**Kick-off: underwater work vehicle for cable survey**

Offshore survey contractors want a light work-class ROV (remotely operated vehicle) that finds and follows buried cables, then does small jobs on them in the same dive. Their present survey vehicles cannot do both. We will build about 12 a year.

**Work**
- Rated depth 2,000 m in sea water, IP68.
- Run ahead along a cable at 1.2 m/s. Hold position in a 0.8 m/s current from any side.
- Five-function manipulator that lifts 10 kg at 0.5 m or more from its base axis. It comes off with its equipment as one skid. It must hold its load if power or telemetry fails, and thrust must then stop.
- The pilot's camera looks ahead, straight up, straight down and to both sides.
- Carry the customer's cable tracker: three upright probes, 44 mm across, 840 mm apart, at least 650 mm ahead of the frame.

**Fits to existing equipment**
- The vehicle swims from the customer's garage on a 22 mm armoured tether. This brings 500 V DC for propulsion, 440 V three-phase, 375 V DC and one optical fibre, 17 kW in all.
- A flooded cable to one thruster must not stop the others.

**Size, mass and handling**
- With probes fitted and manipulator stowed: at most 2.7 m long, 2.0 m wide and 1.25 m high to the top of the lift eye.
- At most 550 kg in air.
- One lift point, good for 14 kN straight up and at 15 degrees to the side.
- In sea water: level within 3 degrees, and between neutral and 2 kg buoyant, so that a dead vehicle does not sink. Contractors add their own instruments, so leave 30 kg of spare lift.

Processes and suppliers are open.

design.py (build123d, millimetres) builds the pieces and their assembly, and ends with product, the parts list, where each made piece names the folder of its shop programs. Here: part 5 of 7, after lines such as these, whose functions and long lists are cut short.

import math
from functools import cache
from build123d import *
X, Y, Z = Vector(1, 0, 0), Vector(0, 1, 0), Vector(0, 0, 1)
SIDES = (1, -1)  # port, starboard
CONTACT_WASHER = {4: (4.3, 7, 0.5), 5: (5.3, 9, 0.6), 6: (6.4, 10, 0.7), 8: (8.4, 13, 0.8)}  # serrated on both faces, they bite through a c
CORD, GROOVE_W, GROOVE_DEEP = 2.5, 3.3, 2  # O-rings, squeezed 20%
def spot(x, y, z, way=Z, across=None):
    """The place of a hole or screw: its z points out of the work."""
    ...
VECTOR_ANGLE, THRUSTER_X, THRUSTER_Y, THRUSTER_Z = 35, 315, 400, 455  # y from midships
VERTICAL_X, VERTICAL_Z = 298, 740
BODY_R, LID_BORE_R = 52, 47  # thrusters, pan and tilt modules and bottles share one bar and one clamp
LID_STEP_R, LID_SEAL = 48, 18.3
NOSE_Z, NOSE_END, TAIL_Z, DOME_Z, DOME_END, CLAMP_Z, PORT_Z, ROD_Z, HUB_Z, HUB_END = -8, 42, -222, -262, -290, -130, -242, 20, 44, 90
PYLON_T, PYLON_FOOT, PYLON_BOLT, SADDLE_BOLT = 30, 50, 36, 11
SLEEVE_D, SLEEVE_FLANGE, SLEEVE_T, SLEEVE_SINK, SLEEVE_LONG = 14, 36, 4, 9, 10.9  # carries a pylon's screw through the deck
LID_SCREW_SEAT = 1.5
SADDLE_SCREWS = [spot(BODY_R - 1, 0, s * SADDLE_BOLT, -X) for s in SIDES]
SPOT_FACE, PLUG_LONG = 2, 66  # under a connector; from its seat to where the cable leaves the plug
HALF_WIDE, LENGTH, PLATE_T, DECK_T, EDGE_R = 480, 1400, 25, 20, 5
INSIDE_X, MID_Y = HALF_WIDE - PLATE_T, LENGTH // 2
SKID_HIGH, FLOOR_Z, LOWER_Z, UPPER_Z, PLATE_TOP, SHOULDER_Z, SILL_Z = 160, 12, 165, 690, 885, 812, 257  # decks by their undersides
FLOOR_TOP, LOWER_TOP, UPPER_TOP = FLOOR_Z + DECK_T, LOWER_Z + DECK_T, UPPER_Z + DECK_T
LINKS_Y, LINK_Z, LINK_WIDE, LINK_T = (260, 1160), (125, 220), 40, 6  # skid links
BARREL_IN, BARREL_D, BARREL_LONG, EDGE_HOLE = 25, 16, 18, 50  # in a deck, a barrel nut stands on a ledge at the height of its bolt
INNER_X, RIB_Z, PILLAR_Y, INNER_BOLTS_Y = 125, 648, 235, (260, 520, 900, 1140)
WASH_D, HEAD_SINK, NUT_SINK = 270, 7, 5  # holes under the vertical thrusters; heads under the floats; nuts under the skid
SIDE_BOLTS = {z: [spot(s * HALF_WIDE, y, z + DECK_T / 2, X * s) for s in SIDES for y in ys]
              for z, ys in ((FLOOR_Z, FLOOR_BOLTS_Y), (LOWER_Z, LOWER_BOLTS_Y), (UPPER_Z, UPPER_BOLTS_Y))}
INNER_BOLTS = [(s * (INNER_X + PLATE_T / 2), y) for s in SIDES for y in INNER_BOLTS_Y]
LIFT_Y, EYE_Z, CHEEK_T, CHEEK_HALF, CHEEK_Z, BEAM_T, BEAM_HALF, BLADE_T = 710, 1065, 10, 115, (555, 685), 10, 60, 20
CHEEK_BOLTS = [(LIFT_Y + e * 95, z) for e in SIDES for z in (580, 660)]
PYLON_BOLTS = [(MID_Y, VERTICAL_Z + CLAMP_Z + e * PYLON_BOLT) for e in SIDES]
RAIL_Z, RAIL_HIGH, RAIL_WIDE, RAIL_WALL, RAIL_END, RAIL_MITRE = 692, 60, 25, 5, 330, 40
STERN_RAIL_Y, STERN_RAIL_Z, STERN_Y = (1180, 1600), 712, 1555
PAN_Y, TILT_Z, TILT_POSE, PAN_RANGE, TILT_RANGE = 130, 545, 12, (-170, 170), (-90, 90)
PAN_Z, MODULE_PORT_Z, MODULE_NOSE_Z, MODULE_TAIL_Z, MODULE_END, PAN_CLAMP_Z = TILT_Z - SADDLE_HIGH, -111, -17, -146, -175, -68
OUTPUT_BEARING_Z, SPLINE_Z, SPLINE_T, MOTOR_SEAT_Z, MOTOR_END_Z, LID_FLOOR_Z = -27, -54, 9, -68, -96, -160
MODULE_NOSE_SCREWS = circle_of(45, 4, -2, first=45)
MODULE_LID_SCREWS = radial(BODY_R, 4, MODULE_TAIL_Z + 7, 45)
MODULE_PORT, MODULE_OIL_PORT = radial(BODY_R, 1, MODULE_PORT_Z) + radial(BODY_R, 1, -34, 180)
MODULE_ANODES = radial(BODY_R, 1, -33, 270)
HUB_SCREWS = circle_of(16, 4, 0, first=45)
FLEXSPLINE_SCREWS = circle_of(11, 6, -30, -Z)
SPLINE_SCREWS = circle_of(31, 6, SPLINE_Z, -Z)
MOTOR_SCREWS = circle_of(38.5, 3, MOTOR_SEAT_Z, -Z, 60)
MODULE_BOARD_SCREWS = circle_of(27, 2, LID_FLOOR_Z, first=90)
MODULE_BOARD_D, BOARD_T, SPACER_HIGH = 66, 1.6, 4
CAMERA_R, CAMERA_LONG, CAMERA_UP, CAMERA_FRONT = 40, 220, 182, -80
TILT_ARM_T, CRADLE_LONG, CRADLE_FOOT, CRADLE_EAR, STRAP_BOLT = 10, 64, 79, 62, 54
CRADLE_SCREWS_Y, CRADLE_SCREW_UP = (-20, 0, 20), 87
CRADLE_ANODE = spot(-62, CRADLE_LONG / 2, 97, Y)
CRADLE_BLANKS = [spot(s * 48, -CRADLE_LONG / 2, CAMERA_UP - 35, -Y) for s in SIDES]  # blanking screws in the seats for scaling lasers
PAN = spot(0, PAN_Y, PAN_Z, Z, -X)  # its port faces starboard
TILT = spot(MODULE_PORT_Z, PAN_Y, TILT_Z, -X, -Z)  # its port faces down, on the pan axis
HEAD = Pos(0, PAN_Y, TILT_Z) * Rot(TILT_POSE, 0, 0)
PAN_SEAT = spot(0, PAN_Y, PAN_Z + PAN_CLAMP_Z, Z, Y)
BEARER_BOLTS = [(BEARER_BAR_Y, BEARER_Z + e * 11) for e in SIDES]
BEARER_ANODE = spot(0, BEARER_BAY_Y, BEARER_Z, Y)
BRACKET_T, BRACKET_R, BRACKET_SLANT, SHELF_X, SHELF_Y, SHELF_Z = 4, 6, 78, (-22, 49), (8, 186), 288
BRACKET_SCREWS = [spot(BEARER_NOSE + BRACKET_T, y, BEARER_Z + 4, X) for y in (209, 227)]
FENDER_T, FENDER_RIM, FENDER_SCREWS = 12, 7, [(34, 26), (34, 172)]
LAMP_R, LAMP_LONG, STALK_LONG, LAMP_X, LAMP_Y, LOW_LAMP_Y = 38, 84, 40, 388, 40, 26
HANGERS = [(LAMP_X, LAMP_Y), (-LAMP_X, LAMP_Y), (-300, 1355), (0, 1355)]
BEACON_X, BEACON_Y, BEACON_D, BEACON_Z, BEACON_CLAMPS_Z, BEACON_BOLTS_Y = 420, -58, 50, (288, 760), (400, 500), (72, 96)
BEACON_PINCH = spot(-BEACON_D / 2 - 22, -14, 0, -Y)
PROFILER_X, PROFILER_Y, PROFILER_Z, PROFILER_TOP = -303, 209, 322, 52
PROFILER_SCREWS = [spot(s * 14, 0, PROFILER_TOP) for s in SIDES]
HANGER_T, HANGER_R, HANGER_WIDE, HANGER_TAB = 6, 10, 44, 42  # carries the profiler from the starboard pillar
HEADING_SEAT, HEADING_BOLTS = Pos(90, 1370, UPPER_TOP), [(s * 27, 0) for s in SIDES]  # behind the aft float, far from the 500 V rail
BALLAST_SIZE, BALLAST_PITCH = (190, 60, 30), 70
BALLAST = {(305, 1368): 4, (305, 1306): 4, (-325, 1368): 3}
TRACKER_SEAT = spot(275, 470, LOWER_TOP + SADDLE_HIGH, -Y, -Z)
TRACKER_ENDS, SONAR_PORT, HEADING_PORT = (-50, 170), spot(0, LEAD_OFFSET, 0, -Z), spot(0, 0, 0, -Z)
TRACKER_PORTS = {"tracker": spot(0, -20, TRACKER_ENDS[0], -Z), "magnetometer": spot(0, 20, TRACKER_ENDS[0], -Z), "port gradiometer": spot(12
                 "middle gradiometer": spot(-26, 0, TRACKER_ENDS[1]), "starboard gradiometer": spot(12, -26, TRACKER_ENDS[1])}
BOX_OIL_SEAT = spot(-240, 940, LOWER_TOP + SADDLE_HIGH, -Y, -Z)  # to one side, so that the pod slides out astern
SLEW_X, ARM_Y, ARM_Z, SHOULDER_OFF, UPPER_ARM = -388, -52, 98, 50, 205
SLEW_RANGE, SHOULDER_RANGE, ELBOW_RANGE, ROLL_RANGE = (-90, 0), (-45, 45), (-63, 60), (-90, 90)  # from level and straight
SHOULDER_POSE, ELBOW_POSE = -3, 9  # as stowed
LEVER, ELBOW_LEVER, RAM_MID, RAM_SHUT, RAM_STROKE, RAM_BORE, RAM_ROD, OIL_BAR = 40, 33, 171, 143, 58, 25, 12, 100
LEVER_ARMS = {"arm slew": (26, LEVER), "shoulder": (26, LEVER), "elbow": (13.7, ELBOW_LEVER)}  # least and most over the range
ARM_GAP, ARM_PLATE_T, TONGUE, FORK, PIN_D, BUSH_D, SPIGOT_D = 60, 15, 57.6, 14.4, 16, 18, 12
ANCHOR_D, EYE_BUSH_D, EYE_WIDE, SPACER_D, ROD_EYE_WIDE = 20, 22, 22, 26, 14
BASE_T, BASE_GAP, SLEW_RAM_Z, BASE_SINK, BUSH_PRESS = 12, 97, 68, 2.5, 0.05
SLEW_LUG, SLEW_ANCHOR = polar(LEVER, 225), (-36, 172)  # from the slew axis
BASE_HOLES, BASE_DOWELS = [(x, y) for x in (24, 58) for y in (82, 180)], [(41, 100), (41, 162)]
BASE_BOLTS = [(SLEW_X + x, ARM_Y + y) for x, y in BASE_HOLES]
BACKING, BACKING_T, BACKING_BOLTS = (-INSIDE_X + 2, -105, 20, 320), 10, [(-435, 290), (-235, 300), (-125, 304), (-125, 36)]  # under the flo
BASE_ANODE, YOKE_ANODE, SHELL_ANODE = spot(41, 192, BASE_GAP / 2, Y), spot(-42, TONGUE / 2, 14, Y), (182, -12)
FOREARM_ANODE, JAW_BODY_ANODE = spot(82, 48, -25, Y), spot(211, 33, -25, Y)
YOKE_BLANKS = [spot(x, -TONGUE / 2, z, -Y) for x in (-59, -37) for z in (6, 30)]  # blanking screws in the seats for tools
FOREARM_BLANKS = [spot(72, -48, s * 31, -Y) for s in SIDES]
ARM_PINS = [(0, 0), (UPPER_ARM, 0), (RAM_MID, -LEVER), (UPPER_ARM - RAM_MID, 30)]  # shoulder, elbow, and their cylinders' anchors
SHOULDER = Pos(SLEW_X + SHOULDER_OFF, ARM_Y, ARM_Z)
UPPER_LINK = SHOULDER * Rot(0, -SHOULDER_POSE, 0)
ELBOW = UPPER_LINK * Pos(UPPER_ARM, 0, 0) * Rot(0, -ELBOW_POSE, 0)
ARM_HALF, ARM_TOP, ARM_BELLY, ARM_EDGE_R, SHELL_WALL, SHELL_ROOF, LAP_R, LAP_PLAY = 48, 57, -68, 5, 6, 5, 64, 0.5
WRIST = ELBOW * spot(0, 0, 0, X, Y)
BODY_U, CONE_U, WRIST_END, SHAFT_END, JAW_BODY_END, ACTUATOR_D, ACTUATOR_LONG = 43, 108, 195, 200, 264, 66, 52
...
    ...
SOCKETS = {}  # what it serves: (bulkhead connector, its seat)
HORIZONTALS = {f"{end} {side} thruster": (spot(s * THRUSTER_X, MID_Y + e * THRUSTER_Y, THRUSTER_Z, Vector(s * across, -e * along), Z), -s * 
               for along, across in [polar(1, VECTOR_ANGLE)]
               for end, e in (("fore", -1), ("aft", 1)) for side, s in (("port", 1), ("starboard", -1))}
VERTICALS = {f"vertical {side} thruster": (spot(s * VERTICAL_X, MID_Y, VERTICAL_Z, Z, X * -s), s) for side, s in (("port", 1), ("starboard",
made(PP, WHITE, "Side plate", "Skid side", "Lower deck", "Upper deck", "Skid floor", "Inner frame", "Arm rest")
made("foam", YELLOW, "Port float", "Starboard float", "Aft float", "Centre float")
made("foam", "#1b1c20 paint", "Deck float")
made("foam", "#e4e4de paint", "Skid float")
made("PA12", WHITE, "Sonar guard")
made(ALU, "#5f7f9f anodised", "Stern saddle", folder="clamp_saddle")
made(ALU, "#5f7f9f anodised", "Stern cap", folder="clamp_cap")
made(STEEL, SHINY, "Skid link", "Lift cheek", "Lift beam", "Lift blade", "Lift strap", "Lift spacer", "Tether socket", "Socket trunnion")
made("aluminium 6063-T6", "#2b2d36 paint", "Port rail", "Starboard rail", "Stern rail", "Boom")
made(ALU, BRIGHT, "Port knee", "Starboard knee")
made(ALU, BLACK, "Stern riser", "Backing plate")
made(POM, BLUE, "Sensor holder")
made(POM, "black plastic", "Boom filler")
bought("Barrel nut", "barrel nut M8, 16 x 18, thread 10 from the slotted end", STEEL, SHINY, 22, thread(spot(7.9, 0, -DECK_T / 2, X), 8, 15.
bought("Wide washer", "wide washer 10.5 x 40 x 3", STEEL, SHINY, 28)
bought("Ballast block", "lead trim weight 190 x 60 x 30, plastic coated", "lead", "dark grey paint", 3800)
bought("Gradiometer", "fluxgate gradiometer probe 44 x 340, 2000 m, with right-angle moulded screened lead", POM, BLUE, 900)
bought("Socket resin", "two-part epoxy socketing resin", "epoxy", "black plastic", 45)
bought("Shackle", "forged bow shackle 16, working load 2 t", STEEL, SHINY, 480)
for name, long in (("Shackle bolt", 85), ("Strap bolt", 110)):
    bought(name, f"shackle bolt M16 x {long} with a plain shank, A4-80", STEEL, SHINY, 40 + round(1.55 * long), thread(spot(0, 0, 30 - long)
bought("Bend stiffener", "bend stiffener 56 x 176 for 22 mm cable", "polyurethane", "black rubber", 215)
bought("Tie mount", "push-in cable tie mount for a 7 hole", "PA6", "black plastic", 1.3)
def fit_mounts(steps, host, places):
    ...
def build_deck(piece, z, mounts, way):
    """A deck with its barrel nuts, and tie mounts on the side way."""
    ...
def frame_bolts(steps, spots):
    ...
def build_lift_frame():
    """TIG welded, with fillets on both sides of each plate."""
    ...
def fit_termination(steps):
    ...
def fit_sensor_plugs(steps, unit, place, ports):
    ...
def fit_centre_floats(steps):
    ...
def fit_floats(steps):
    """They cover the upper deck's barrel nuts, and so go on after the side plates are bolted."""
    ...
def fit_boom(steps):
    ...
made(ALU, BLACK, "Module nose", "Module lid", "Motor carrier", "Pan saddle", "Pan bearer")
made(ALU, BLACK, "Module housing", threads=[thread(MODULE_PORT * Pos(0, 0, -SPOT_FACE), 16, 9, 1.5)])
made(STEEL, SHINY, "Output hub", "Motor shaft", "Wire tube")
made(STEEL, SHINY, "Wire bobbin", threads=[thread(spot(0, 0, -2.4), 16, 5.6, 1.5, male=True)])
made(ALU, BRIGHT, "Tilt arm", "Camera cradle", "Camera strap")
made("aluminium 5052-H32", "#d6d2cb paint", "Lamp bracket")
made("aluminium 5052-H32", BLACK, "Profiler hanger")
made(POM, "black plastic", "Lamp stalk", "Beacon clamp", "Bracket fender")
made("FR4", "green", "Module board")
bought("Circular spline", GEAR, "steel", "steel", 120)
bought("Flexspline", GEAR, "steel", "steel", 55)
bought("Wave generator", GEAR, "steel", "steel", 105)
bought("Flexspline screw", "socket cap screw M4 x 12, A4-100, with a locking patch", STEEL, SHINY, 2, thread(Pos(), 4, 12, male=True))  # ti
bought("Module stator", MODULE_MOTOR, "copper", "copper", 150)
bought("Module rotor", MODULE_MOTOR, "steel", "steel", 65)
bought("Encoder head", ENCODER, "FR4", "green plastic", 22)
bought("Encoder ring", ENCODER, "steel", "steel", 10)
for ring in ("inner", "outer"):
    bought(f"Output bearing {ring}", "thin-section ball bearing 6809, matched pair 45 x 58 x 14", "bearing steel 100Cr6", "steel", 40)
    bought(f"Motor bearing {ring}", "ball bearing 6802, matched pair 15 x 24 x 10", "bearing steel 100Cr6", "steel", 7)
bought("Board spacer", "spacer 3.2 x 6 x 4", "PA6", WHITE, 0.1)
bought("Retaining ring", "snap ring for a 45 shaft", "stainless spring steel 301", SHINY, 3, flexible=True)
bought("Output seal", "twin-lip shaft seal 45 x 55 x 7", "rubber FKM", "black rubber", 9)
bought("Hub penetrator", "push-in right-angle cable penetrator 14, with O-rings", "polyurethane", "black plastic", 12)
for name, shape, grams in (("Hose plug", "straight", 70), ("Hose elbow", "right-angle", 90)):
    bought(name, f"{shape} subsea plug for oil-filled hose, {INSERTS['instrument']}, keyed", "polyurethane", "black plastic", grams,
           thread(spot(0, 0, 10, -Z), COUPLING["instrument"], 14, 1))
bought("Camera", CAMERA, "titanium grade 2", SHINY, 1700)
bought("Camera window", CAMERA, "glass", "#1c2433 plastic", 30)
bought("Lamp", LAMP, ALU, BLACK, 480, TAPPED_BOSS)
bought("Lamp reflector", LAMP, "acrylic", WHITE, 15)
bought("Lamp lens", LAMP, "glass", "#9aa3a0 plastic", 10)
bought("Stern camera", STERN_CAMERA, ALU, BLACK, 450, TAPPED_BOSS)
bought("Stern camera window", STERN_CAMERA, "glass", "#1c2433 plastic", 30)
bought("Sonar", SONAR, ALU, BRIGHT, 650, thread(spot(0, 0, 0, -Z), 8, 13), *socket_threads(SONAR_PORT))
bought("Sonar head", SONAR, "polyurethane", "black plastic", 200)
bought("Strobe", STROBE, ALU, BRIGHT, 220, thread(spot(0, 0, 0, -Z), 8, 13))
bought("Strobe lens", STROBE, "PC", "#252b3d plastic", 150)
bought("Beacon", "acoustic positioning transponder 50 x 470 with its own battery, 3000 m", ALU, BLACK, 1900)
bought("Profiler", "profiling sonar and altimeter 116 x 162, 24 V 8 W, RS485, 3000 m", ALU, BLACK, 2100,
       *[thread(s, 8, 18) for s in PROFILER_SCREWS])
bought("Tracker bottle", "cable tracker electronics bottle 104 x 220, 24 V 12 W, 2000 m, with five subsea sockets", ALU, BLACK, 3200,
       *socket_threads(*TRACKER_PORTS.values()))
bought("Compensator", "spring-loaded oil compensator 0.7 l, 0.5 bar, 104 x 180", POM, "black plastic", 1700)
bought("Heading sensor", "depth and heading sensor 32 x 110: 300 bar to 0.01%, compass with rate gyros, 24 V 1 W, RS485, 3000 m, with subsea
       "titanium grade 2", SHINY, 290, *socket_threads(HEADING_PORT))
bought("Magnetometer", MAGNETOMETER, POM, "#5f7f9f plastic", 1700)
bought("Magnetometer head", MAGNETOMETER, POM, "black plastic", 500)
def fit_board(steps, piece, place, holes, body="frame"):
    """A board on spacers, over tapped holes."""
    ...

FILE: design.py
def build_module(name, m, turned, fixed, output, travel):
    """One oil-filled servo module at m, its output turned by so many degrees. Gives its steps and its housing."""
    o, rotor_body, steps, hub_steps, nose, motor = m * Rot(0, 0, turned), name + " rotor", [], [], [], []
    housing = put(steps, "Module housing", m, body=fixed)
    fit_anodes(steps, on(m, sunk(MODULE_ANODES, SPOT_FACE)), fixed)
    hub = put(hub_steps, "Output hub", o, body=output)
    inner, outer = bearing(hub_steps, "Output bearing", o * Pos(0, 0, OUTPUT_BEARING_Z), output, fixed)
    put(hub_steps, "Retaining ring", o * Pos(0, 0, -13), body=output)
    tube = put(hub_steps, "Wire tube", o, -Z, body=output)
    flexspline = put(hub_steps, "Flexspline", o, -Z, 90, output)
    put(hub_steps, "Flexspline screw", on(o, sunk(FLEXSPLINE_SCREWS, -5)), travel=17, body=output)
    put_group(steps, name + " output", hub_steps, heading(m), 100)
    front = put(nose, "Module nose", m, body=fixed)
    o_ring(nose, m, 38, -24.2 + GROOVE_W / 2, -Z, fixed)
    seal = put(nose, "Output seal", m * Pos(0, 0, -9.5), body=fixed)
    put_group(steps, name + " nose", nose, heading(m), 40)
    screws(steps, on(m, sunk(MODULE_NOSE_SCREWS, 7)), 4, 16, body=fixed, bond=1)
    put(steps, "Circular spline", m, -Z, 100, fixed)
    screws(steps, on(m, sunk(SPLINE_SCREWS, -SPLINE_T)), 3, 16, body=fixed)
    carrier = put(motor, "Motor carrier", m, body=fixed)
    stator = put(motor, "Module stator", m * Pos(0, 0, -95), -Z, body=fixed)
    small_inner, small_outer = bearing(motor, "Motor bearing", m * Pos(0, 0, -78), rotor_body, fixed)
    shaft = put(motor, "Motor shaft", m, body=rotor_body)
    rotor = put(motor, "Module rotor", m * Pos(0, 0, -94), -Z, body=rotor_body)
    wave = put(motor, "Wave generator", m * Pos(0, 0, -63), body=rotor_body)
    put_group(steps, name + " motor", motor, heading(m, -Z), 100)
    put(steps, "Encoder head", m, -Z, body=fixed)
    screws(steps, on(m, sunk(MOTOR_SCREWS, -30)), 3, 40, body=fixed)
    code_ring = put(steps, "Encoder ring", o * Pos(0, 0, MOTOR_END_Z - 5), -Z, body=output)
    join("press", hub, inner)  # a push fit between shoulder and retaining ring
    join("press", front, outer, seal)  # the bearing is a push fit between two shoulders
    join("press", shaft, small_inner)
    join("glue", shaft, rotor, wave)
    join("press", carrier, small_outer)  # a push fit against its shoulder, wetted with retaining compound
    join("glue", carrier, stator)
    join("glue", tube, hub, code_ring)
    joint(name, "hinge", fixed, output, m, travel)
    joint(rotor_body, "hinge", fixed, rotor_body, m)
    COUPLES.append({"follows": rotor_body, "drive": name, "ratio": -100, "between": [wave, flexspline], "unit": True})
    DRIVES.append({"joint": name, "by": [stator, rotor], "rated": 15, "peak": 35, "speed": 24})
    return steps, housing


def close_module(steps, name, m, body):
    """The lid carries the board, and goes on once the leads are plugged in."""
    lid = []
    put(lid, "Module lid", m, body=body)
    o_ring(lid, m, LID_BORE_R, MODULE_TAIL_Z + LID_SEAL - GROOVE_W / 2, Z, body)
    fit_board(lid, "Module board", m * Pos(0, 0, LID_FLOOR_Z + SPACER_HIGH), on(m, MODULE_BOARD_SCREWS), body)
    put_group(steps, name + " lid", lid, heading(m, -Z), 40)
    screws(steps, on(m, sunk(MODULE_LID_SCREWS, LID_SCREW_SEAT)), 4, 10, "Button screw", body=body, bond=1)


def build_camera_unit():
    steps, pan_housing = build_module("camera pan", PAN, 0, "frame", "pan", PAN_RANGE)
    seat = PAN * MODULE_PORT * Pos(0, 0, -SPOT_FACE)
    SOCKETS["camera unit"] = (put(steps, "Bulkhead connector", seat), seat)
    oil = PAN * MODULE_OIL_PORT * Pos(0, 0, -SPOT_FACE)
    HOSE_ENDS["pan module"] = [(put(steps, "Tube fitting", oil), oil * Pos(0, 0, 22))]
    saddle = TILT * Pos(0, 0, MODULE_PORT_Z)
    put(steps, "Pan saddle", saddle, -X, body="pan")
    screws(steps, on(PAN, sunk(HUB_SCREWS, -10)), 5, 20, body="pan")
    tilt, tilt_housing = build_module("camera tilt", TILT, -TILT_POSE, "pan", "tilt", [end + TILT_POSE for end in TILT_RANGE])
    bobbin = TILT * MODULE_PORT * Pos(0, 0, -SPOT_FACE)
    join("glue", tilt_housing, put(tilt, "Wire bobbin", bobbin, body="pan"))  # thread sealant; wires and oil pass through it
    put(tilt, "Fill plug", TILT * MODULE_OIL_PORT * Pos(0, 0, -SPOT_FACE), body="pan")  # bleeds both modules
    o_ring(tilt, bobbin, 7, 25, Z, "pan", 1.5, 1.2)
    put_group(steps, "tilt module", tilt, Z, 100)
    clamp_cap(steps, saddle, tilt_housing, "pan")
    hub = TILT * Rot(0, 0, -TILT_POSE)
    arm = put(steps, "Tilt arm", hub, body="tilt")
    screws(steps, on(hub, sunk(HUB_SCREWS, -TILT_ARM_T)), 5, 20, body="tilt")
    join("glue", arm, put(steps, "Hub penetrator", hub, body="tilt"))
    close_module(steps, "camera pan", PAN, "frame")
    close_module(steps, "camera tilt", TILT, "pan")
    put(steps, "Camera cradle", HEAD, body="tilt")
    screws(steps, on(hub, from_above([(-CRADLE_SCREW_UP, y) for y in CRADLE_SCREWS_Y], TILT_ARM_T)), 5, 20, body="tilt", bond=1)
    fit_anodes(steps, [HEAD * CRADLE_ANODE], "tilt")
    screws(steps, on(HEAD, CRADLE_BLANKS), 5, 8, "Button screw", body="tilt")
    camera = put_unit(steps, {"Camera": "tilt", "Camera window": "tilt"}, HEAD * spot(0, CAMERA_FRONT, CAMERA_UP, -Y, Z), X)
    strap = put(steps, "Camera strap", HEAD * spot(0, 0, CAMERA_UP, Y, -Z), -X, body="tilt")
    screws(steps, on(HEAD, from_above([(s * STRAP_BOLT, 0) for s in SIDES], CAMERA_UP + 6)), 5, 16, body="tilt")
    join("clamp", strap, camera[0])
    bearer = []
    put(bearer, "Pan bearer")
    fit_anodes(bearer, [BEARER_ANODE])
    put(bearer, "Clamp saddle", PAN_SEAT, -X)
    screws(bearer, on(PAN_SEAT, sunk(SADDLE_SCREWS, 10)), 8, 25)
    put_group(bearer, "pan and tilt", steps, -Y, 250)
    clamp_cap(bearer, PAN_SEAT, pan_housing)
    bracket = []
    put(bracket, "Lamp bracket")
    put(bracket, "Bracket fender", way=-Z)
    screws(bracket, from_above(FENDER_SCREWS, SHELF_Z), 6, 16, "Button screw")
    fit_lamp(bracket, spot(0, LOW_LAMP_Y, SHELF_Z), -Y, BRACKET_T + FENDER_T)
    put_group(bearer, "low lamp", bracket, X, 130)
    screws(bearer, BRACKET_SCREWS, 6, 16, "Button screw", bond=1)
    return bearer


def fit_bearer(steps):
    """The starboard screws carry the profiler's hanger too."""
    put_group(steps, "camera unit", build_camera_unit(), -Y, 300)
    hanger, place = [], Pos(PROFILER_X, PROFILER_Y, PROFILER_Z)
    screws(steps, from_port(BEARER_BOLTS, INNER_X + PLATE_T), 8, 50, washer=True)
    put(hanger, "Profiler hanger")
    put(hanger, "Profiler", place, -Z)
    screws(hanger, on(place, sunk(PROFILER_SCREWS, -HANGER_T)), 8, 20, "Button screw", bond=1)
    put_group(steps, "profiler", hanger, -X, 200)
    screws(steps, [spot(-INNER_X - PLATE_T - HANGER_T, y, z, -X) for y, z in BEARER_BOLTS], 8, 50, bond=1)


def fit_lamp(steps, foot, looks, grip, parts=("Lamp", "Lamp reflector", "Lamp lens")):
    """A lamp on a stalk; one bolt through a plate of thickness grip holds it and sets its aim."""
    put(steps, "Lamp stalk", foot, travel=20)
    put_unit(steps, dict.fromkeys(parts, "frame"), spot(*point(foot, z=STALK_LONG + LAMP_R), looks, heading(foot, -Z)), travel=120)
    screws(steps, far_side([foot], grip), 8, 70, "Button screw", washer=True)


def fit_bottle(steps, piece, *seats, sink=0):
    """A bottle in clamps that are bolted through a deck; the nuts are let in by sink."""
    for seat in seats:
        put(steps, "Clamp saddle", seat, -X)
        screws(steps, on(seat, sunk(SADDLE_SCREWS, 10)), 8, 40 - sink)
        nuts(steps, on(seat, far_side(SADDLE_SCREWS, 17 + DECK_T - sink)), 8)
    name = put(steps, piece, seats[0], -X, 80)
    for seat in seats:
        clamp_cap(steps, seat, name)
    return name


# ---------------------------------------------------------------- building the arm and the skid
made(ALU, BLACK, "Arm base plate", "Arm base block", "Slew yoke", "Outer arm shell", "Inner arm shell", "Forearm", "Wrist cone", "Jaw", "Valve manifold", "Valve cover")
made(ALU, BRIGHT, "Jaw body")
made(STEEL, SHINY, "Cylinder barrel", threads=[thread(spot(0, 0, RAM_MOUTH), GLAND_D, 8.5, 1)])
made("phosphor bronze", "bronze", "Cylinder gland", threads=[thread(spot(0, 0, -2), GLAND_D, 6, 1, male=True)])
made("phosphor bronze", "bronze", "Piston", threads=[thread(Pos(), 8, 16)])
made(STEEL, SHINY, "Piston rod", threads=[thread(spot(0, 0, PISTON_Z - 2.5), 8, 12.5, male=True)])
made(STEEL, SHINY, "Jaw rod", threads=[thread(spot(0, 0, z), 8, 12.5, male=True) for z in (-2.5, JAW_ROD_LONG + 15)])
made(STEEL, SHINY, "Roll shaft", threads=[thread(spot(0, 0, SHAFT_END), GLAND_D, 8.5, 1)])
made(STEEL, SHINY, "Crosshead", threads=[thread(spot(8, 0, 0, X), 8, 16)])
made(STEEL, SHINY, "Arm pin", "Slew pin", "Arm anchor pin", "Slew anchor pin")
made("phosphor bronze", "bronze", "Jaw link")
made(POM, "black plastic", "Eye spacer", "Short slew spacer", "Long slew spacer", "Rear wrist bush", "Front wrist bush")
made("rubber NBR", "black rubber", "Valve gasket")
VANE = "hydraulic vane rotary actuator 66 x 52, 180 degrees, 25 N m at 100 bar"
bought("Wrist actuator", VANE, ALU, BRIGHT, 420, *[thread(s, 6, 7) for s in ACTUATOR_PORTS], *[thread(s, 5, 12) for s in ACTUATOR_SCREWS])
bought("Wrist vane", VANE, STEEL, SHINY, 110)
bought("Flanged bush", "polymer flanged plain bearing 16 x 18 x 17", POM, "#cbbf9a plastic", 1.5)
bought("Eye bush", "polymer plain bearing 20 x 22 x 22", POM, "#cbbf9a plastic", 2.1)
bought("Rod eye bush", "fibre-reinforced plain bearing 10 x 12 x 14 for use under water, 90 MPa", "PPS-GF40", "#cbbf9a plastic", 0.7)
bought("Jaw bush", "polymer plain bearing 10 x 12 x 24", POM, "#cbbf9a plastic", 1.2)
bought("Pin screw with thread lock", "socket button screw M6 x 12, A4-70, with captive wide washer 18 x 1.6 and a locking patch", STEEL, SHINY, 6.4,
       thread(Pos(), 6, 10.4, male=True))
bought("Thrust washer", "polymer thrust bearing 42 x 66 x 1", POM, "#cbbf9a plastic", 2.6)
bought("Elbow fitting", "banjo elbow M6 for DN2 hose, 400 bar", STEEL, SHINY, 11, thread(Pos(), 6, ELBOW_STEM, male=True))
bought("Hose fitting", "straight fitting M6 for DN2 hose, 400 bar", STEEL, SHINY, 9, thread(Pos(), 6, 5, male=True))
bought("Long fitting", "long-necked straight fitting M6 for DN2 hose, 400 bar", STEEL, SHINY, 15, thread(Pos(), 6, 5, male=True))
bought("Supply fitting", "straight fitting M8 x 1 for DN4 hose, 300 bar", STEEL, SHINY, 14, thread(Pos(), 8, 5, 1, male=True))
bought("Tube fitting", "straight compression fitting M8 x 1 for PU hose 6 x 4, with support sleeve and bonded seal", STEEL, SHINY, 15, thread(Pos(), 8, 6, 1, male=True))
bought("Oil filter", "pressure filter 10 um, 210 bar, 5 l/min, M12 x 1.5 inlet, side outlet for DN4 hose", STEEL, SHINY, 230, thread(Pos(), 12, 10, 1.5, male=True))
bought("Rod wiper", "press-in rod wiper 12 x 18 x 3.5", "TPU", "black rubber", 0.6)
bought("Rod seal", "U-cup rod seal 12 x 17 x 3.5, 250 bar", "rubber NBR", "black rubber", 0.4)
bought("Swivel seal", "double-acting rotary seal 56 x 48.5 x 3.2: a PTFE glide ring on an NBR energiser, 200 bar at 0.2 radial gap", "rubber NBR", "black rubber", 2.6)
bought("Solenoid valve", "miniature 4/3 solenoid valve, centre with P shut and A and B to tank, 24 V 10 W, 210 bar", "steel", "steel", 240)
bought("Counterbalance plate", "miniature sandwich plate with two counterbalance valves that relieve at 130 bar, and make-up checks", ALU, BRIGHT, 95)
bought("Regulator plate", "miniature sandwich plate with a pressure-compensated flow regulator in P, 0.1 to 2 l/min", ALU, BRIGHT, 80)
bought("Power pack", "subsea hydraulic power pack 104 x 380: three-phase motor 440 V 0.75 kW, pressure-compensated piston pump 3 l/min "
       "that stops delivering at 100 bar, relief valve 120 bar", ALU, BLACK, 8500, thread(PUMP_OUTLET, 12, 12, 1.5))


def ram_place(anchor, lug, ports):
    """A cylinder's barrel and rod between two pins, its ports facing as near that way as they can."""
    along = (lug - anchor).normalized()
    barrel = spot(*anchor, along, ports - along * ports.dot(along))
    return barrel, barrel * Pos(0, 0, (lug - anchor).length)


def fit_piston(steps, rod, shoulder, mouth, rod_body, barrel_body):
    """Gland and piston go on to a rod from its inner end; anaerobic sealant locks and seals the piston's thread."""
    gland = []
    bush = put(gland, "Cylinder gland", mouth, body=barrel_body)
    put(gland, "Rod seal", mouth * Pos(0, 0, ROD_SEAL_Z + 0.5), -Z, 40, barrel_body)
    o_ring(gland, mouth, GLAND_R, -14.5, -Z, barrel_body, 1.5, 1.2)
    o_ring(gland, mouth, 7.6, -4.3, Z, barrel_body, 2, 1.6)
    join("press", bush, put(gland, "Rod wiper", mouth * Pos(0, 0, WIPER_Z), travel=20, body=barrel_body))
    put_group(steps, rod_body + " gland", gland, heading(mouth, -Z), 130)
    piston = put(steps, "Piston", shoulder, -Z, 30, rod_body)
    o_ring(steps, shoulder, 12.5, -7.6 + GROOVE_W / 2, -Z, rod_body)
    join("glue", rod, piston)
    return piston


def build_cylinder(name, anchor, lug, ports, outlet, parent, child, **words):
    """One double-acting cylinder that swings child on parent; its piston ends the swing."""
    barrel_at, rod_at = ram_place(anchor, lug, ports)
    case, moving, steps, inside, long = name + " barrel", name + " rod", [], [], (lug - anchor).length
    barrel = put(steps, "Cylinder barrel", barrel_at, body=case)
    join("press", barrel, put(steps, "Eye bush", barrel_at * spot(0, -EYE_WIDE / 2, 0, Y), body=case))
    rod = put(inside, "Piston rod", rod_at, body=moving)
    join("press", rod, put(inside, "Rod eye bush", rod_at * spot(0, -ROD_EYE_WIDE / 2, 0, Y), body=moving))
    piston = fit_piston(inside, rod, rod_at * Pos(0, 0, PISTON_Z), barrel_at * Pos(0, 0, RAM_MOUTH), moving, case)
    put_group(steps, moving, inside, heading(barrel_at), 110)
    elbows = [spot(*point(barrel_at * port, z=-1), heading(barrel_at * port), outlet) for port in RAM_PORTS]
    HOSE_ENDS[name] = [(fitting, place * BANJO_TAIL) for fitting, place in zip(put(steps, "Elbow fitting", elbows, body=case), elbows)]
    joint(case, "hinge", parent, case, barrel_at * spot(0, 0, 0, Y))
    joint(name + " cylinder", "slide", case, moving, barrel_at, (round(RAM_SHUT - long, 2), round(RAM_SHUT + RAM_STROKE - long, 2)), **words)
    LOOPS.append({"between": [moving, child], "at": point(rod_at), "axis": heading(rod_at, Y)})
    push, pull = (OIL_BAR / 10 * math.pi / 4 * area for area in (RAM_BORE ** 2, RAM_BORE ** 2 - RAM_ROD ** 2))
    least, most = LEVER_ARMS[name]
    DRIVES.append({"joint": name, "by": [barrel, piston], "rated": round(pull * least / 1000), "peak": round(push * most / 1000), "speed": 30})
    return steps


def pivot_bushes(steps, host, frame, wide, body):
    join("press", host, *put(steps, "Flanged bush", [frame * spot(0, 0, s * wide / 2, Z * s) for s in SIDES], travel=30, body=body))


def cross_pin(steps, host, frame, d, length, body):
    # Pressed in, and the seat's mouths staked with a punch
    join("press", host, put(steps, standard("Dowel", f"{d}x{length}"), frame * Pos(0, 0, -length / 2), -Z, 80, body))


def build_forearm():
    steps, shaft, rod, cone, across = [], [], [], [], spot(0, 0, 0, -Y, X)
    forearm = put(steps, "Forearm", ELBOW, body="forearm")
    pivot_bushes(steps, forearm, ELBOW * across, TONGUE, "forearm")
    actuator = put_unit(steps, {"Wrist actuator": "forearm", "Wrist vane": "wrist"}, WRIST)
    screws(steps, on(WRIST, sunk(ACTUATOR_SCREWS, -40)), 5, 50, body="forearm")
    ports = on(WRIST, ACTUATOR_PORTS)
    HOSE_ENDS["jaw roll"] = list(zip(put(steps, "Long fitting", ports, body="forearm"), sunk(ports, -FITTING_NECK - 22)))
    fit_anodes(steps, [ELBOW * FOREARM_ANODE], "forearm")
    screws(steps, on(ELBOW, FOREARM_BLANKS), 5, 8, "Button screw", body="forearm")
    put(steps, "Thrust washer", WRIST * Pos(0, 0, CONE_U), body="forearm")
    barrel = put(shaft, "Roll shaft", WRIST, body="wrist")
    for u in WRIST_SEALS_U:  # warmed, stretched on over a cone, and sized down in a sleeve
        put(shaft, "Swivel seal", WRIST * Pos(0, 0, u + 0.05), body="wrist")
    head_u = crosshead_u(JAW_POSE)
    shoulder = WRIST * Pos(0, 0, head_u - 8 - JAW_ROD_LONG)
    jaw_rod = put(rod, "Jaw rod", shoulder, body="jaw rod")
    fit_piston(rod, jaw_rod, shoulder, WRIST * Pos(0, 0, SHAFT_END), "jaw rod", "wrist")
    put_group(shaft, "jaw rod", rod, heading(WRIST), 70)
    put_group(steps, "roll shaft", shaft, heading(WRIST), 30)
    join("press", put(cone, "Wrist cone", WRIST, body="forearm"), put(cone, "Rear wrist bush", WRIST, -Z, body="forearm"),
         put(cone, "Front wrist bush", WRIST, body="forearm"))
    put_group(steps, "wrist cone", cone, heading(WRIST), 140)
    screws(steps, on(WRIST, sunk(CONE_SCREWS, BODY_U - CONE_U)), 5, 80, body="forearm")
    ports = on(WRIST, CONE_PORTS)
    HOSE_ENDS["jaw grip"] = list(zip(put(steps, "Hose fitting", ports, body="forearm"), sunk(ports, -22)))
    jaw_body = put(steps, "Jaw body", ELBOW, X, body="wrist")
    screws(steps, on(WRIST, sunk(JAW_BODY_SCREWS, -7)), 5, 14, body="wrist")
    fit_anodes(steps, [ELBOW * JAW_BODY_ANODE], "wrist")
    crosshead = put(steps, "Crosshead", ELBOW * Pos(head_u, 0, 0) * across, X, body="jaw rod")
    join("glue", jaw_rod, crosshead)  # thread lock; it is run on by turning the jaw body before that is screwed down
    joint("jaw roll", "hinge", "forearm", "wrist", WRIST * Pos(0, 0, WRIST_PORTS_U[0]), ROLL_RANGE, after=CLEAR_OF_BOW)
    joint("jaw grip", "slide", "wrist", "jaw rod", shoulder, [round(crosshead_u(a) - head_u, 2) for a in (0, JAW_OPEN)])
    for side, flip in (("upper", 0), ("lower", 180)):
        half = ELBOW * Rot(flip, 0, 0) * across
        jaw_at, head_pin, jaw_steps = half * Pos(*JAW_PIVOT) * Rot(0, 0, JAW_POSE), half * Pos(head_u, CROSSHEAD_PIN), []
        lever_pin = jaw_at * Pos(*JAW_LEVER)
        link_at = spot(*head_pin.position, heading(half), lever_pin.position - head_pin.position)
        jaw = put(jaw_steps, "Jaw", jaw_at, body=side + " jaw")
        join("press", jaw, put(jaw_steps, "Jaw bush", jaw_at * Pos(0, 0, -JAW_T / 2), body=side + " jaw"))
        put(jaw_steps, "Jaw link", link_at, -X, body=side + " link")
        cross_pin(jaw_steps, jaw, lever_pin, 6, JAW_T, side + " jaw")
        put_group(steps, side + " jaw", jaw_steps, heading(half, Y), 70)
        cross_pin(steps, crosshead, head_pin, 6, JAW_T, "jaw rod")
        cross_pin(steps, jaw_body, jaw_at, 10, 65, "wrist")
        joint(side + " jaw", "hinge", "wrist", side + " jaw", jaw_at)
        joint(side + " link", "hinge", "jaw rod", side + " link", head_pin)
        LOOPS.append({"between": [side + " link", side + " jaw"], "at": point(lever_pin), "axis": heading(half)})
    DRIVES.append({"joint": "jaw roll", "by": actuator, "rated": 8, "peak": 10, "speed": 60})  # what the swivel's seals leave with the jaws gripping
    DRIVES.append({"joint": "jaw grip", "by": [barrel, jaw_rod], "rated": 3750, "peak": 4900, "speed": 10})
    return steps, forearm


def pin_caps(steps, spots, body):
    put(steps, "Pin screw with thread lock", spots, travel=17, body=body)


def build_arm():
    """From the jaws back to the base."""
    steps, forearm = build_forearm()
    across, slew, yoke_steps = spot(0, 0, 0, -Y, X), Pos(SLEW_X, ARM_Y, 0), []
    pins = [UPPER_LINK * Pos(u, 0, w) * across for u, w in ARM_PINS]
    elbow_lug, shoulder_lug = ELBOW * Pos(0, 0, ELBOW_LEVER), SHOULDER * Pos(0, 0, -LEVER)
    slew_lug, slew_anchor = slew * Pos(*SLEW_LUG, SLEW_RAM_Z), slew * Pos(*SLEW_ANCHOR, SLEW_RAM_Z)
    put_group(steps, "elbow cylinder", build_cylinder("elbow", pins[3].position, elbow_lug.position, -Z, Y, "upper arm", "forearm", after=CLEAR_OF_BOW), -X, 50)
    cross_pin(steps, forearm, elbow_lug * across, 10, 45, "forearm")
    yoke = put(yoke_steps, "Slew yoke", SHOULDER, body="yoke")
    fit_anodes(yoke_steps, [SHOULDER * YOKE_ANODE], "yoke")
    screws(yoke_steps, on(SHOULDER, YOKE_BLANKS), 4, 10, "Button screw", body="yoke")
    middle = FLOOR_TOP + BASE_T + BASE_GAP / 2
    pivot_bushes(yoke_steps, yoke, pins[0], TONGUE, "yoke")
    pivot_bushes(yoke_steps, yoke, slew * Pos(0, 0, middle), BASE_GAP - 2.4, "yoke")
    put_group(yoke_steps, "shoulder cylinder", build_cylinder("shoulder", pins[2].position, shoulder_lug.position, Z, Y, "upper arm", "yoke", after=CLEAR_OF_BOW), X, 50)
    cross_pin(yoke_steps, yoke, shoulder_lug * across, 10, 45, "yoke")
    put_group(yoke_steps, "slew cylinder", build_cylinder("arm slew", slew_anchor.position, slew_lug.position, X, Z, "frame", "yoke"), -X, 50)
    cross_pin(yoke_steps, yoke, slew_lug, 10, 45, "yoke")
    arm = []
    put(arm, "Outer arm shell", pins[0] * Pos(0, 0, ARM_GAP / 2), body="upper arm")
    put(arm, "Arm pin", pins[:2], -Z, body="upper arm")
    put(arm, "Arm anchor pin", pins[2:], -Z, body="upper arm")
    put(arm, "Eye spacer", sunk(pins[2:], -EYE_WIDE / 2 - 0.2), -Z, 80, "upper arm")
    put_group(arm, "yoke", yoke_steps, Y, 130)
    put_group(arm, "forearm", steps, Y, 130)
    put(arm, "Eye spacer", sunk(pins[2:], ARM_GAP / 2), -Z, body="upper arm")
    put(arm, "Inner arm shell", pins[0] * Pos(0, 0, -ARM_GAP / 2), -Z, body="upper arm")
    outside = ARM_GAP / 2 + ARM_PLATE_T
    pin_caps(arm, sunk(pins, -outside) + far_side(pins, outside), "upper arm")
    fit_anodes(arm, far_side([pins[0] * Pos(*SHELL_ANODE)], ARM_HALF), "upper arm")
    screws(arm, [pins[0] * Pos(*SHELL_ANODE, ARM_HALF)], 5, 8, "Button screw", body="upper arm")
    base, posts = [], [slew * Pos(x, y, middle) for x, y in ((0, 0), SLEW_ANCHOR)]
    block = put(base, "Arm base block", slew * Pos(0, 0, FLOOR_TOP + BASE_T))
    fit_anodes(base, [slew * Pos(0, 0, FLOOR_TOP + BASE_T) * BASE_ANODE])
    for s in SIDES:  # m6 in H7 and wetted with retaining compound
        join("press", block, *put(base, standard("Dowel", "6x24"), [slew * spot(x, y, middle + s * (BASE_GAP / 2 - 13), Z * s) for x, y in BASE_DOWELS]))
    put(base, "Arm base plate", slew * Pos(0, 0, FLOOR_TOP), -Z)
    put(base, "Slew pin", posts[0])
    put(base, "Slew anchor pin", posts[1])
    put(base, "Short slew spacer", slew * Pos(*SLEW_ANCHOR, FLOOR_TOP + BASE_T), travel=120)
    put_group(base, "arm links", arm, Z, 130)
    put(base, "Long slew spacer", slew_anchor * Pos(0, 0, EYE_WIDE / 2 + 0.2), travel=90)
    put(base, "Arm base plate", slew * Pos(0, 0, FLOOR_TOP + BASE_T + BASE_GAP))
    pin_caps(base, sunk(posts, -BASE_GAP / 2 - BASE_T), "frame")
    joint("arm slew", "hinge", "frame", "yoke", posts[0], SLEW_RANGE)
    joint("shoulder", "hinge", "yoke", "upper arm", pins[0], [end - SHOULDER_POSE for end in SHOULDER_RANGE], after=CLEAR_OF_BOW)
    joint("elbow", "hinge", "upper arm", "forearm", pins[1], [end - ELBOW_POSE for end in ELBOW_RANGE], after=CLEAR_OF_BOW)
    return base


def build_valve_pack():
    steps, cover, lid = [], [], PACK * Pos(0, 0, GASKET_FITTED)
    put(steps, "Valve manifold", PACK)
    put(steps, "Fill plug", on(PACK, far_side(GALLERY_PORTS, 2 * PACK_HALF)))
    for name, piece, ports, tail in (("supply", "Supply fitting", GALLERY_PORTS, Pos(0, 0, 22)), ("service", "Elbow fitting", SERVICE_PORTS, BANJO_TAIL)):
        HOSE_ENDS[name] = list(zip(put(steps, piece, on(PACK, ports)), [PACK * port * tail for port in ports]))
    fit_anodes(steps, on(PACK, PACK_ANODES))
    for k, piece in enumerate((*STACK, "Solenoid valve")):
        put(steps, piece, [PACK * Pos(x, VALVE_Y, k * STACK_T) for x in VALVES_X])
    screws(steps, on(PACK, from_above([(x, VALVE_Y + s * 20) for x in VALVES_X for s in SIDES], VALVE_Z + VALVE_HIGH)), 4, 70)
    fit_board(steps, "Valve board", PACK * Pos(0, VALVE_BOARD_Y, SPACER_HIGH), on(PACK, board_holes(VALVE_BOARD, 0, VALVE_BOARD_Y)))
    put(steps, "Valve gasket", PACK * Pos(0, 0, (GASKET_FITTED - GASKET_T) / 2))
    put(cover, "Valve cover", lid)
    put(cover, "Fill plug", lid * COVER_BLEED)
    seat, oil = lid * spot(30, PACK_LONG, 30, Y), lid * spot(-30, PACK_LONG, 30, Y)
    SOCKETS["valve pack"] = (put(cover, "Bulkhead connector", seat), seat)
    HOSE_ENDS["valve cover"] = [(put(cover, "Tube fitting", oil), oil * Pos(0, 0, 22))]
    put_group(steps, "valve cover", cover, Z, 90)
    screws(steps, on(lid, from_above(COVER_SCREWS, COVER_SEAT)), 5, 60, bond=1)
    return steps


def build_skid():
    steps, high = build_deck("Skid floor", FLOOR_Z, FLOOR_MOUNTS, Z), SKID_FLOAT_SIZE[2] - 20
    put(steps, "Backing plate", Pos(0, 0, FLOOR_Z - BACKING_T), -Z)
    screws(steps, from_above(BACKING_BOLTS, FLOOR_TOP), 8, 30, "Button screw", washer=True)
    put(steps, "Arm rest", Pos(REST_X, 0, 0))
    put(steps, "Barrel nut", [spot(x + DECK_T / 2, y, FLOOR_TOP + BARREL_IN, X, Z) for x, y in REST_BOLTS], travel=25)
    under = [spot(x, y, FLOOR_Z, -Z) for x, y in REST_BOLTS]
    put(steps, "Wide washer", under, travel=20)
    frame_bolts(steps, sunk(under, -3))
    put_group(steps, "arm", build_arm(), Z, 60)
    bolts = from_above(BASE_BOLTS, FLOOR_TOP + 2 * BASE_T + BASE_GAP)
    screws(steps, sunk(bolts, BASE_SINK), 8, 150)
    put_group(steps, "valve pack", build_valve_pack(), Z, 150)
    screws(steps, [spot(x, y, FLOOR_Z, -Z) for x, y in MANIFOLD_FEET], 8, 35, "Button screw", washer=True)
    fit_bottle(steps, "Power pack", *PUMP_SEATS, sink=NUT_SINK)
    put(steps, "Oil filter", PUMP_SEATS[0] * PUMP_OUTLET, travel=25)
    fit_bottle(steps, "Compensator", SKID_OIL_SEAT, sink=NUT_SINK)
    put(steps, "Skid float", from_above(SKID_FLOATS, FLOOR_TOP), travel=150)
    seats = from_above(SKID_FLOAT_RODS, FLOOR_TOP + high)
    put(steps, "Wide washer", seats)
    screws(steps, sunk(seats, -3), 8, 140, washer=True)
    nuts(steps, far_side(seats, high + DECK_T - NUT_SINK), 8)
    for s in SIDES:
        put(steps, "Skid side", Pos(s * (HALF_WIDE - PLATE_T / 2) - PLATE_T / 2, 0, 0), X * s)
    frame_bolts(steps, SIDE_BOLTS[FLOOR_Z])
    put(steps, "Skid link", [spot(s * INSIDE_X, y, 0, X * -s, Y * -s) for s in SIDES for y in LINKS_Y], Y, 80)
    link_pins(steps, LINK_Z[0])
    return steps


def link_pins(steps, z):
    pins = [spot(s * HALF_WIDE, y, z, X * s) for s in SIDES for y in LINKS_Y]
    screws(steps, pins, 12, 50, "Bolt", washer=True)
    nuts(steps, far_side(pins, PLATE_T + LINK_T), 12, washer=False)


HOSE_ENDS = {}  # what they serve: [(fitting, where its hose leaves)]
CLEAR_OF_BOW = {"arm slew": -70}

# ---------------------------------------------------------------- building the pod, the junction box and the whole vehicle
made(ALU, BLACK, "Pod tube", "Pod cap", "Aft pod cap", "Junction box", "Junction lid")
made(POM, WHITE, "Pod saddle", "Pod clamp")
made("aluminium 5052-H32", BRIGHT, "Rack tray")
made(ALU, BRIGHT, "Rack foot")
made("rubber NBR", "black rubber", "Junction gasket")
made("FR4", "green", "Controller board", "Fuse board", "Isolator board", "Valve board")

PIECES["Standoff"] = {"bought": f"STANDOFF M3x{STANDOFF}"}
bought("Fibre multiplexer", "single-mode fibre multiplexer, 2 video and 4 RS485 channels, 24 V 6 W", ALU, BRIGHT, 140)
bought("Converter", "isolated full-brick DC converter, 375 V to 24 V, 600 W, with a thermal pad on its baseplate", ALU, "black plastic", 230)
bought("Leak probe", "water ingress probe with two electrodes and leads", "PA6", "black plastic", 3)
bought("Terminal strip", "terminal strip, 12 ways, the last two bridged, top entry, 6 mm2, 800 V 41 A", "PA6", "grey plastic", 104)
bought("Vacuum plug", "vacuum test plug M16 x 1.5 with face seal", STEEL, SHINY, 40, thread(Pos(), 16, 9, 1.5, male=True))
bought("Tether gland", "oil-tight compression gland M32 x 1.5 for 22 mm cable, 10 bar across its seal", STEEL, SHINY, 230, thread(Pos(), 32, 10, 1.5, male=True))
POD_SOCKETS, BOX_SOCKETS, PLUGS, EARTHS = {}, {}, {}, {}


def build_pod():
    steps = []
    tube = put(steps, "Pod tube", spot(0, POD_Y, POD_Z, Y, -X))
    for end, piece, place, serves in zip(("fore", "aft"), ("Pod cap", "Aft pod cap"), POD_CAPS, POD_SERVES):
        cap = []
        put(cap, piece, place)
        for z in reversed(POD_SEALS_Z):
            o_ring(cap, place, POD_SEAL_R, z + 2, -Z, cord=3, deep=2.4)
        for what, seat in zip(serves, on(place, POD_PORTS)):
            POD_SOCKETS[what] = (put(cap, CONNECTORS[circuit(what)][1], seat), seat)
        fit_anodes(cap, on(place, POD_ANODES))
        if end == "fore":
            put(cap, "Vacuum plug", place * POD_PORTS[-1])
            put(cap, "Leak probe", place * LEAK_PROBE)
            screws(cap, sunk([place * LEAK_SCREW], -5), 4, 12)
            earth_screws(cap, ["fore cap"], [place * CAP_EARTH], 8)
            put(cap, "Rack foot", TRAY, Y)  # on heat paste
            screws(cap, on(TRAY, FOOT_SCREWS), 5, 30)
            earth_screws(cap, [*serves[5:], "foot"], on(TRAY, FOOT_EARTHS), 8)
            fit_unit(cap, "Converter", 16)
            put_group(cap, "rack", build_rack(), Y, 40)
            screws(cap, on(TRAY, from_above(TRAY_SCREWS, TRAY_T)), 4, 12)
        put_group(steps, end + " pod cap", cap, heading(place), 440)
        screws(steps, on(place, POD_SCREWS), 5, 45, bond=1)
    return steps, tube


def earth_screws(steps, serves, spots, length):
    EARTHS.update(zip(serves, zip(screws(steps, sunk(spots, -RING_T), 4, length), spots)))


def fit_unit(steps, name, screw):
    put(steps, name, TRAY * Pos(0, UNITS_Y[name], UNITS_Z[name]))
    screws(steps, on(TRAY, sunk(unit_screws(name), -9)), 3, screw)


def build_rack():
    steps, feet = [], on(TRAY, standoffs())
    join("press", put(steps, "Rack tray", TRAY), *put(steps, "Standoff", feet, -Z))  # self-clinching
    put(steps, "Controller board", TRAY * Pos(0, CONTROLLER_Y, STANDOFF))
    for piece, ys in (("Fuse board", FUSE_BOARDS_Y), ("Isolator board", ISOLATORS_Y)):
        put(steps, piece, [TRAY * spot(0, y, TRAY_T - STANDOFF, -Z, X * s) for y, s in zip(ys, SIDES)])
    screws(steps, sunk(feet, -STANDOFF - BOARD_T), 3, 8)
    fit_unit(steps, "Fibre multiplexer", 12)
    earth_screws(steps, [*POD_SERVES[1][5:8], "power"], on(TRAY, TRAY_EARTHS), 12)
    nuts(steps, on(TRAY, far_side(TRAY_EARTHS, TRAY_T)), 4, washer=False)
    return steps


def build_junction_box():
    steps, cover, lid = [], [], BOX * Pos(0, 0, GASKET_FITTED)
    put(steps, "Junction box", BOX)
    put(steps, "Tether gland", BOX * spot(0, -GLAND_DROP, -BOX_DEEP, -Z))
    put(steps, "Fill plug", BOX * BOX_BLEED)
    fit_anodes(steps, on(BOX, BOX_ANODES))
    put(steps, "Terminal strip", BOX * STRIP, travel=90)
    screws(steps, on(BOX * STRIP, sunk(STRIP_SCREWS, -STRIP_EAR)), 4, 12)
    put(steps, "Contact washer M4", BOX * BOX_EARTH, travel=90)
    earth_screws(steps, ["junction box"], sunk([BOX * BOX_EARTH], -CONTACT_WASHER[4][2]), 6)
    HOSE_ENDS["camera oil"] = [(put(steps, "Tube fitting", BOX * BOX_OIL_OUTLET), BOX * BOX_OIL_OUTLET * Pos(0, 0, 22))]
    put(steps, "Junction gasket", BOX * Pos(0, 0, (GASKET_FITTED - GASKET_T) / 2))
    put(cover, "Junction lid", lid)
    seats, oil = on(lid, from_above(BOX_PORTS.values(), BOX_LID_T)), lid * BOX_OIL_INLET
    BOX_SOCKETS.update({kind: (put(cover, CONNECTORS[kind][0], seat), seat) for kind, seat in zip(BOX_PORTS, seats)})
    HOSE_ENDS["junction box"] = [(put(cover, "Tube fitting", oil), oil * Pos(0, 0, 22))]
    put_group(steps, "junction lid", cover, Y, 45)
    screws(steps, on(lid, from_above(BOX_SCREWS, BOX_LID_T)), 5, 25, bond=1)
    return steps


def inner_barrel_nuts(steps, z):
    put(steps, "Barrel nut", [spot(s * (INNER_X + (PLATE_T + DECK_T) / 2), y, z, X * s, Z) for s in SIDES for y in INNER_BOLTS_Y], travel=25)


def fit_plugs(steps, sockets):
    for serves, (socket, seat) in sockets.items():
        if socket not in PLUGS:
            hose = "Hose plug" if sockets is POD_SOCKETS else "Hose elbow"
            PLUGS[socket] = put(steps, hose if serves == "camera unit" else CONNECTORS[circuit(serves)][2], seat, travel=16)


def build_vehicle():
    steps, outer = build_deck("Lower deck", LOWER_Z, LOWER_MOUNTS, Z), INNER_X + PLATE_T
    seats = [spot(0, y, POD_Z, Y, -Z) for y in POD_SADDLES_Y]
    put(steps, "Pod saddle", seats, -X)
    screws(steps, [spot(x, y, LOWER_Z, -Z) for x, y in POD_FEET], 8, 50, washer=True)
    pod, tube = build_pod()
    put_group(steps, "pod", pod, Z, 150)
    for seat in seats:
        join("clamp", put(steps, "Pod clamp", seat, -X, 120), tube)
        screws(steps, on(seat, POD_CLAMP_SCREWS), 8, 100)
    fit_plugs(steps, POD_SOCKETS)
    put(steps, "Inner frame", [Pos(s * (INNER_X + PLATE_T / 2) - PLATE_T / 2, 0, 0) for s in SIDES], travel=300)
    inner_barrel_nuts(steps, LOWER_TOP + BARREL_IN)
    frame_bolts(steps, [spot(x, y, LOWER_Z, -Z) for x, y in INNER_BOLTS])
    put_group(steps, "lift frame", build_lift_frame(), Z, 150)
    bolts = [spot(s * outer, y, z, X * s) for s in SIDES for y, z in CHEEK_BOLTS]
    screws(steps, bolts, 8, 50, washer=True)
    nuts(steps, far_side(bolts, PLATE_T + CHEEK_T), 8, washer=False)
    for name, (t, _) in VERTICALS.items():
        put_group(steps, name + " pylon", build_pylon(t, "Short pylon", VERTICAL_X - outer), heading(t, -X), 320)
    screws(steps, [spot(s * (INNER_X - CHEEK_T), y, z, X * -s) for s in SIDES for y, z in PYLON_BOLTS], 8, 50)
    fit_bearer(steps)
    fit_sensor_plugs(steps, fit_bottle(steps, "Tracker bottle", TRACKER_SEAT), TRACKER_SEAT, TRACKER_PORTS)
    fit_bottle(steps, "Compensator", BOX_OIL_SEAT)
    for (x, y), layers in BALLAST.items():
        stack = layers * BALLAST_SIZE[2]
        for z in range(0, stack, BALLAST_SIZE[2]):
            put(steps, "Ballast block", Pos(x, y, LOWER_TOP + z))
        bolts = from_above([(x + s * BALLAST_PITCH, y) for s in SIDES], LOWER_TOP + stack)
        screws(steps, bolts, 8, stack + 40, washer=True)
        nuts(steps, far_side(bolts, stack + DECK_T), 8)
    put_group(steps, "upper deck", build_deck("Upper deck", UPPER_Z, UPPER_MOUNTS, -Z), Z, 420)
    inner_barrel_nuts(steps, UPPER_Z - BARREL_IN)
    frame_bolts(steps, from_above(INNER_BOLTS, UPPER_TOP - HEAD_SINK))
    put(steps, "Pylon sleeve", from_above(pylon_feet(), UPPER_TOP - SLEEVE_SINK), travel=30)
    for name, (t, hand) in VERTICALS.items():
        thruster, housing = build_thruster(name, t, hand)
        put_group(steps, name, thruster, heading(t, -X), 320)
        clamp_cap(steps, t * Pos(0, 0, CLAMP_Z), housing)
    fit_centre_floats(steps)
    fit_termination(steps)
    for name, (t, hand) in HORIZONTALS.items():
        thruster, housing = build_thruster(name, t, hand)
        put_group(thruster, name + " pylon", build_pylon(t, "Long pylon", UPPER_Z - THRUSTER_Z), heading(t, X), 80)
        clamp_cap(thruster, t * Pos(0, 0, CLAMP_Z), housing)
        put_group(steps, name, thruster, X * math.copysign(1, t.position.X), 400)
        feet = [point(t, z=CLAMP_Z + e * PYLON_BOLT)[:2] for e in SIDES]
        screws(steps, from_above(feet, UPPER_TOP - SLEEVE_SINK + SLEEVE_T), 8, 30, "Button screw")
    fit_plugs(steps, SOCKETS)
    for (x, y), looks in zip(HANGERS[:3], (-Y, -Y, Y)):
        fit_lamp(steps, spot(x, y, UPPER_Z, -Z), looks, DECK_T - HEAD_SINK)
    fit_lamp(steps, spot(*HANGERS[3], UPPER_Z, -Z), Y, DECK_T - HEAD_SINK, ("Stern camera", "Stern camera window"))
    compass = put(steps, "Heading sensor", HEADING_SEAT)
    bolts = on(HEADING_SEAT, from_above(HEADING_BOLTS, 6))
    screws(steps, bolts, 6, 40, washer=True)
    nuts(steps, far_side(bolts, 6 + DECK_T), 6)
    fit_sensor_plugs(steps, compass, HEADING_SEAT, {"heading": HEADING_PORT})
    for s, side in zip(SIDES, ("port", "starboard")):
        plate = put(steps, "Side plate", Pos(s * (HALF_WIDE - PLATE_T / 2) - PLATE_T / 2, 0, 0), X * s, 80)
        fit_mounts(steps, plate, {f"{side} post {k}": spot(s * INSIDE_X, y, z, X * -s, -Z) for k, (y, z) in enumerate(POST_MOUNTS, 1)})
    frame_bolts(steps, SIDE_BOLTS[LOWER_Z])
    for piece, s, z in (("Port rail", 1, RAIL_Z), ("Starboard rail", -1, RAIL_Z), ("Stern rail", 1, STERN_RAIL_Z)):
        put(steps, piece, Pos(s * HALF_WIDE, 0, z), X * s)
    through_rail = lambda at: at.Y < RAIL_END or (at.Y > STERN_RAIL_Y[0] and at.X > 0)
    frame_bolts(steps, [bolt * Pos(0, 0, RAIL_WALL * through_rail(bolt.position)) for bolt in SIDE_BOLTS[UPPER_Z]])
    fit_floats(steps)
    clamps = [Pos(BEACON_X, BEACON_Y, z) for z in BEACON_CLAMPS_Z]
    collars = put(steps, "Beacon clamp", clamps, -Y, 120)
    screws(steps, from_port([(y, z) for y in BEACON_BOLTS_Y for z in BEACON_CLAMPS_Z], HALF_WIDE), 6, 45, "Button screw", washer=True)
    beacon = put(steps, "Beacon", Pos(BEACON_X, BEACON_Y, BEACON_Z[0]), travel=450)
    pinch = [clamp * BEACON_PINCH for clamp in clamps]
    screws(steps, pinch, 6, 40, washer=True)
    nuts(steps, far_side(pinch, 28), 6)
    for collar in collars:
        join("clamp", collar, beacon)
    skid = build_skid()
    fit_plugs(skid, SOCKETS)
    put_group(steps, "skid", skid, -Z, 120)
    link_pins(steps, LINK_Z[1])
    fit_boom(steps)
    return steps


ORDER = build_vehicle()

# ---------------------------------------------------------------- wiring
# The vehicle swims from a garage that is lowered to the working depth on a 3 kV umbilical. The garage's transformers and rectifiers feed
# these rails through 200 m of tether and the junction box; the stop button at the surface opens their contactors
#   500 V DC, 31 A    two AWG10 a pole, which lose 21 V -> two fuse boards, 8 A a channel -> thruster cable -> drive -> stator and Hall sensors
#   440 V 3~, 1.6 A   tooling cable -> power pack -> 100 bar to the valve pack -> hoses -> three cylinders, wrist and jaw
#   375 V DC, 1 A     converter -> 24 V, 12.5 A -> controller board, with a fuse for each outlet:
#       camera hose -> pan board -> tilt board -> camera; each board drives its motor and reads its Hall sensors and encoder
#       valve pack cable -> valve board -> ten coils; two dimmers -> bow lamps, stern lamp
#       sonar, profiler, tracker bottle (three gradiometers, magnetometer), stern camera, depth and heading sensor, multiplexer
#       two isolator boards -> a floating RS485 pair and enable line for each thruster, so that a flooded plug stops that thruster alone
#   Earth             a core of the tether and of each 500 V and 440 V cable, to the connectors' shells; by ring terminals to the junction box,
#                     the rack, the fore cap and each thruster outlet; in a thruster to the drive's baseplate and the stator's core, and by
#                     bonding screws to housing, nose and dome. The supplies float, and an insulation monitor trips them
# Data, video and fluxgate signals run in screened pairs.
# The controller watches the pod's leak probe and its vacuum. Video and data go up one fibre. Without telemetry the controller drops RUN,
# which stops all thrusters; the valves centre, and the counterbalance valves lock the arm.
HARNESSES = []
FREE_LENGTHS = {  # from each end or hold to the next
    "windings": [92], "feed": [43], "camera pan motor": [100], "camera pan encoder": [100], "camera tilt motor": [100], "camera tilt encoder": [100],
    "camera unit inlet": [90], "pan axis": [255], "tilt axis": [180], "camera lead": [255], "fibre cable": [345], "tooling cable": [715],
    "pigtail": [160], "valve pack pigtail": [360], "stern camera pigtail": [360], "stern lamp pigtail": [355], "heading pigtail": [370], "leak lead": [255],
    "multiplexer lead": [115], "video lead": [120], "24 V lead": [155], "fore thrusters bus": [260], "aft thrusters bus": [305], "earth strap": [80],
    **{serves + " pigtail": lengths for cap, lengths in zip(POD_SERVES, ([190, 138, 70], [205, 155, 150])) for serves in cap[5:8]},
    "power pigtail": [190, 310, 140, 185, 75, 75], "fibre pigtail": [190], "power cable": [320],
    "tether": [267, 1190, 28, 100, 215], "box earth": [95], "tooling leads": [150], "power leads": [125], "coils": [85],
    "magnetometer cable": [420, 280, 250, 345, 93, 165, 295], "heading cable": [230, 510],
    "vertical port thruster cable": [520, 280], "vertical starboard thruster cable": [315, 560], "fore port thruster cable": [465, 85, 260],
    "aft port thruster cable": [370, 420], "fore starboard thruster cable": [465, 85, 260], "aft starboard thruster cable": [370, 420],
    "camera hose": [520, 390], "bow lamps": [83, 160, 250, 365, 228, 217, 365, 228, 217], "sonar cable": [465, 350], "profiler cable": [250, 67],
    "tracker cable": [400, 280], "stern lamp cable": [555], "stern camera cable": [425, 130],
    "port gradiometer": [195, 300, 265, 245, 270, 280, 280], "middle gradiometer": [165, 180, 250, 260, 250, 265, 280, 280],
    "starboard gradiometer": [195, 300, 265, 250, 275, 280, 315, 495, 220], "valve pack feed": [105], "valve pack cable": [640, 365],
    "junction box oil": [240, 305], "camera unit oil": [520, 280, 225], "valve pack oil": [370, 395], "suction hose": [170],
    "supply hoses": [180, 205, 210, 250], "arm slew hoses": [160, 165, 160, 265],
    "upper hoses": [710, 265, 270, 255, 165, 245, 225, 230, 255], "lower hoses": [845, 235, 195, 220, 235, 212, 300, 195, 335],
}
OUTER_PLUGS = {"sensor": "M12 5", "instrument": "M17 6", "thruster": "M23 8", "tooling": "M17 4", "power": "M40 7", "fibre": "LC"}
HEADERS = {"instrument": "Nano-Fit 2x3", "thruster": "Mini-Fit 2x4", "power": "Mega-Fit 2x4", "fibre": "LC"}
COLOURS = ("white", "blue", "yellow", "green", "orange", "violet", "grey", "brown", "pink", "white")
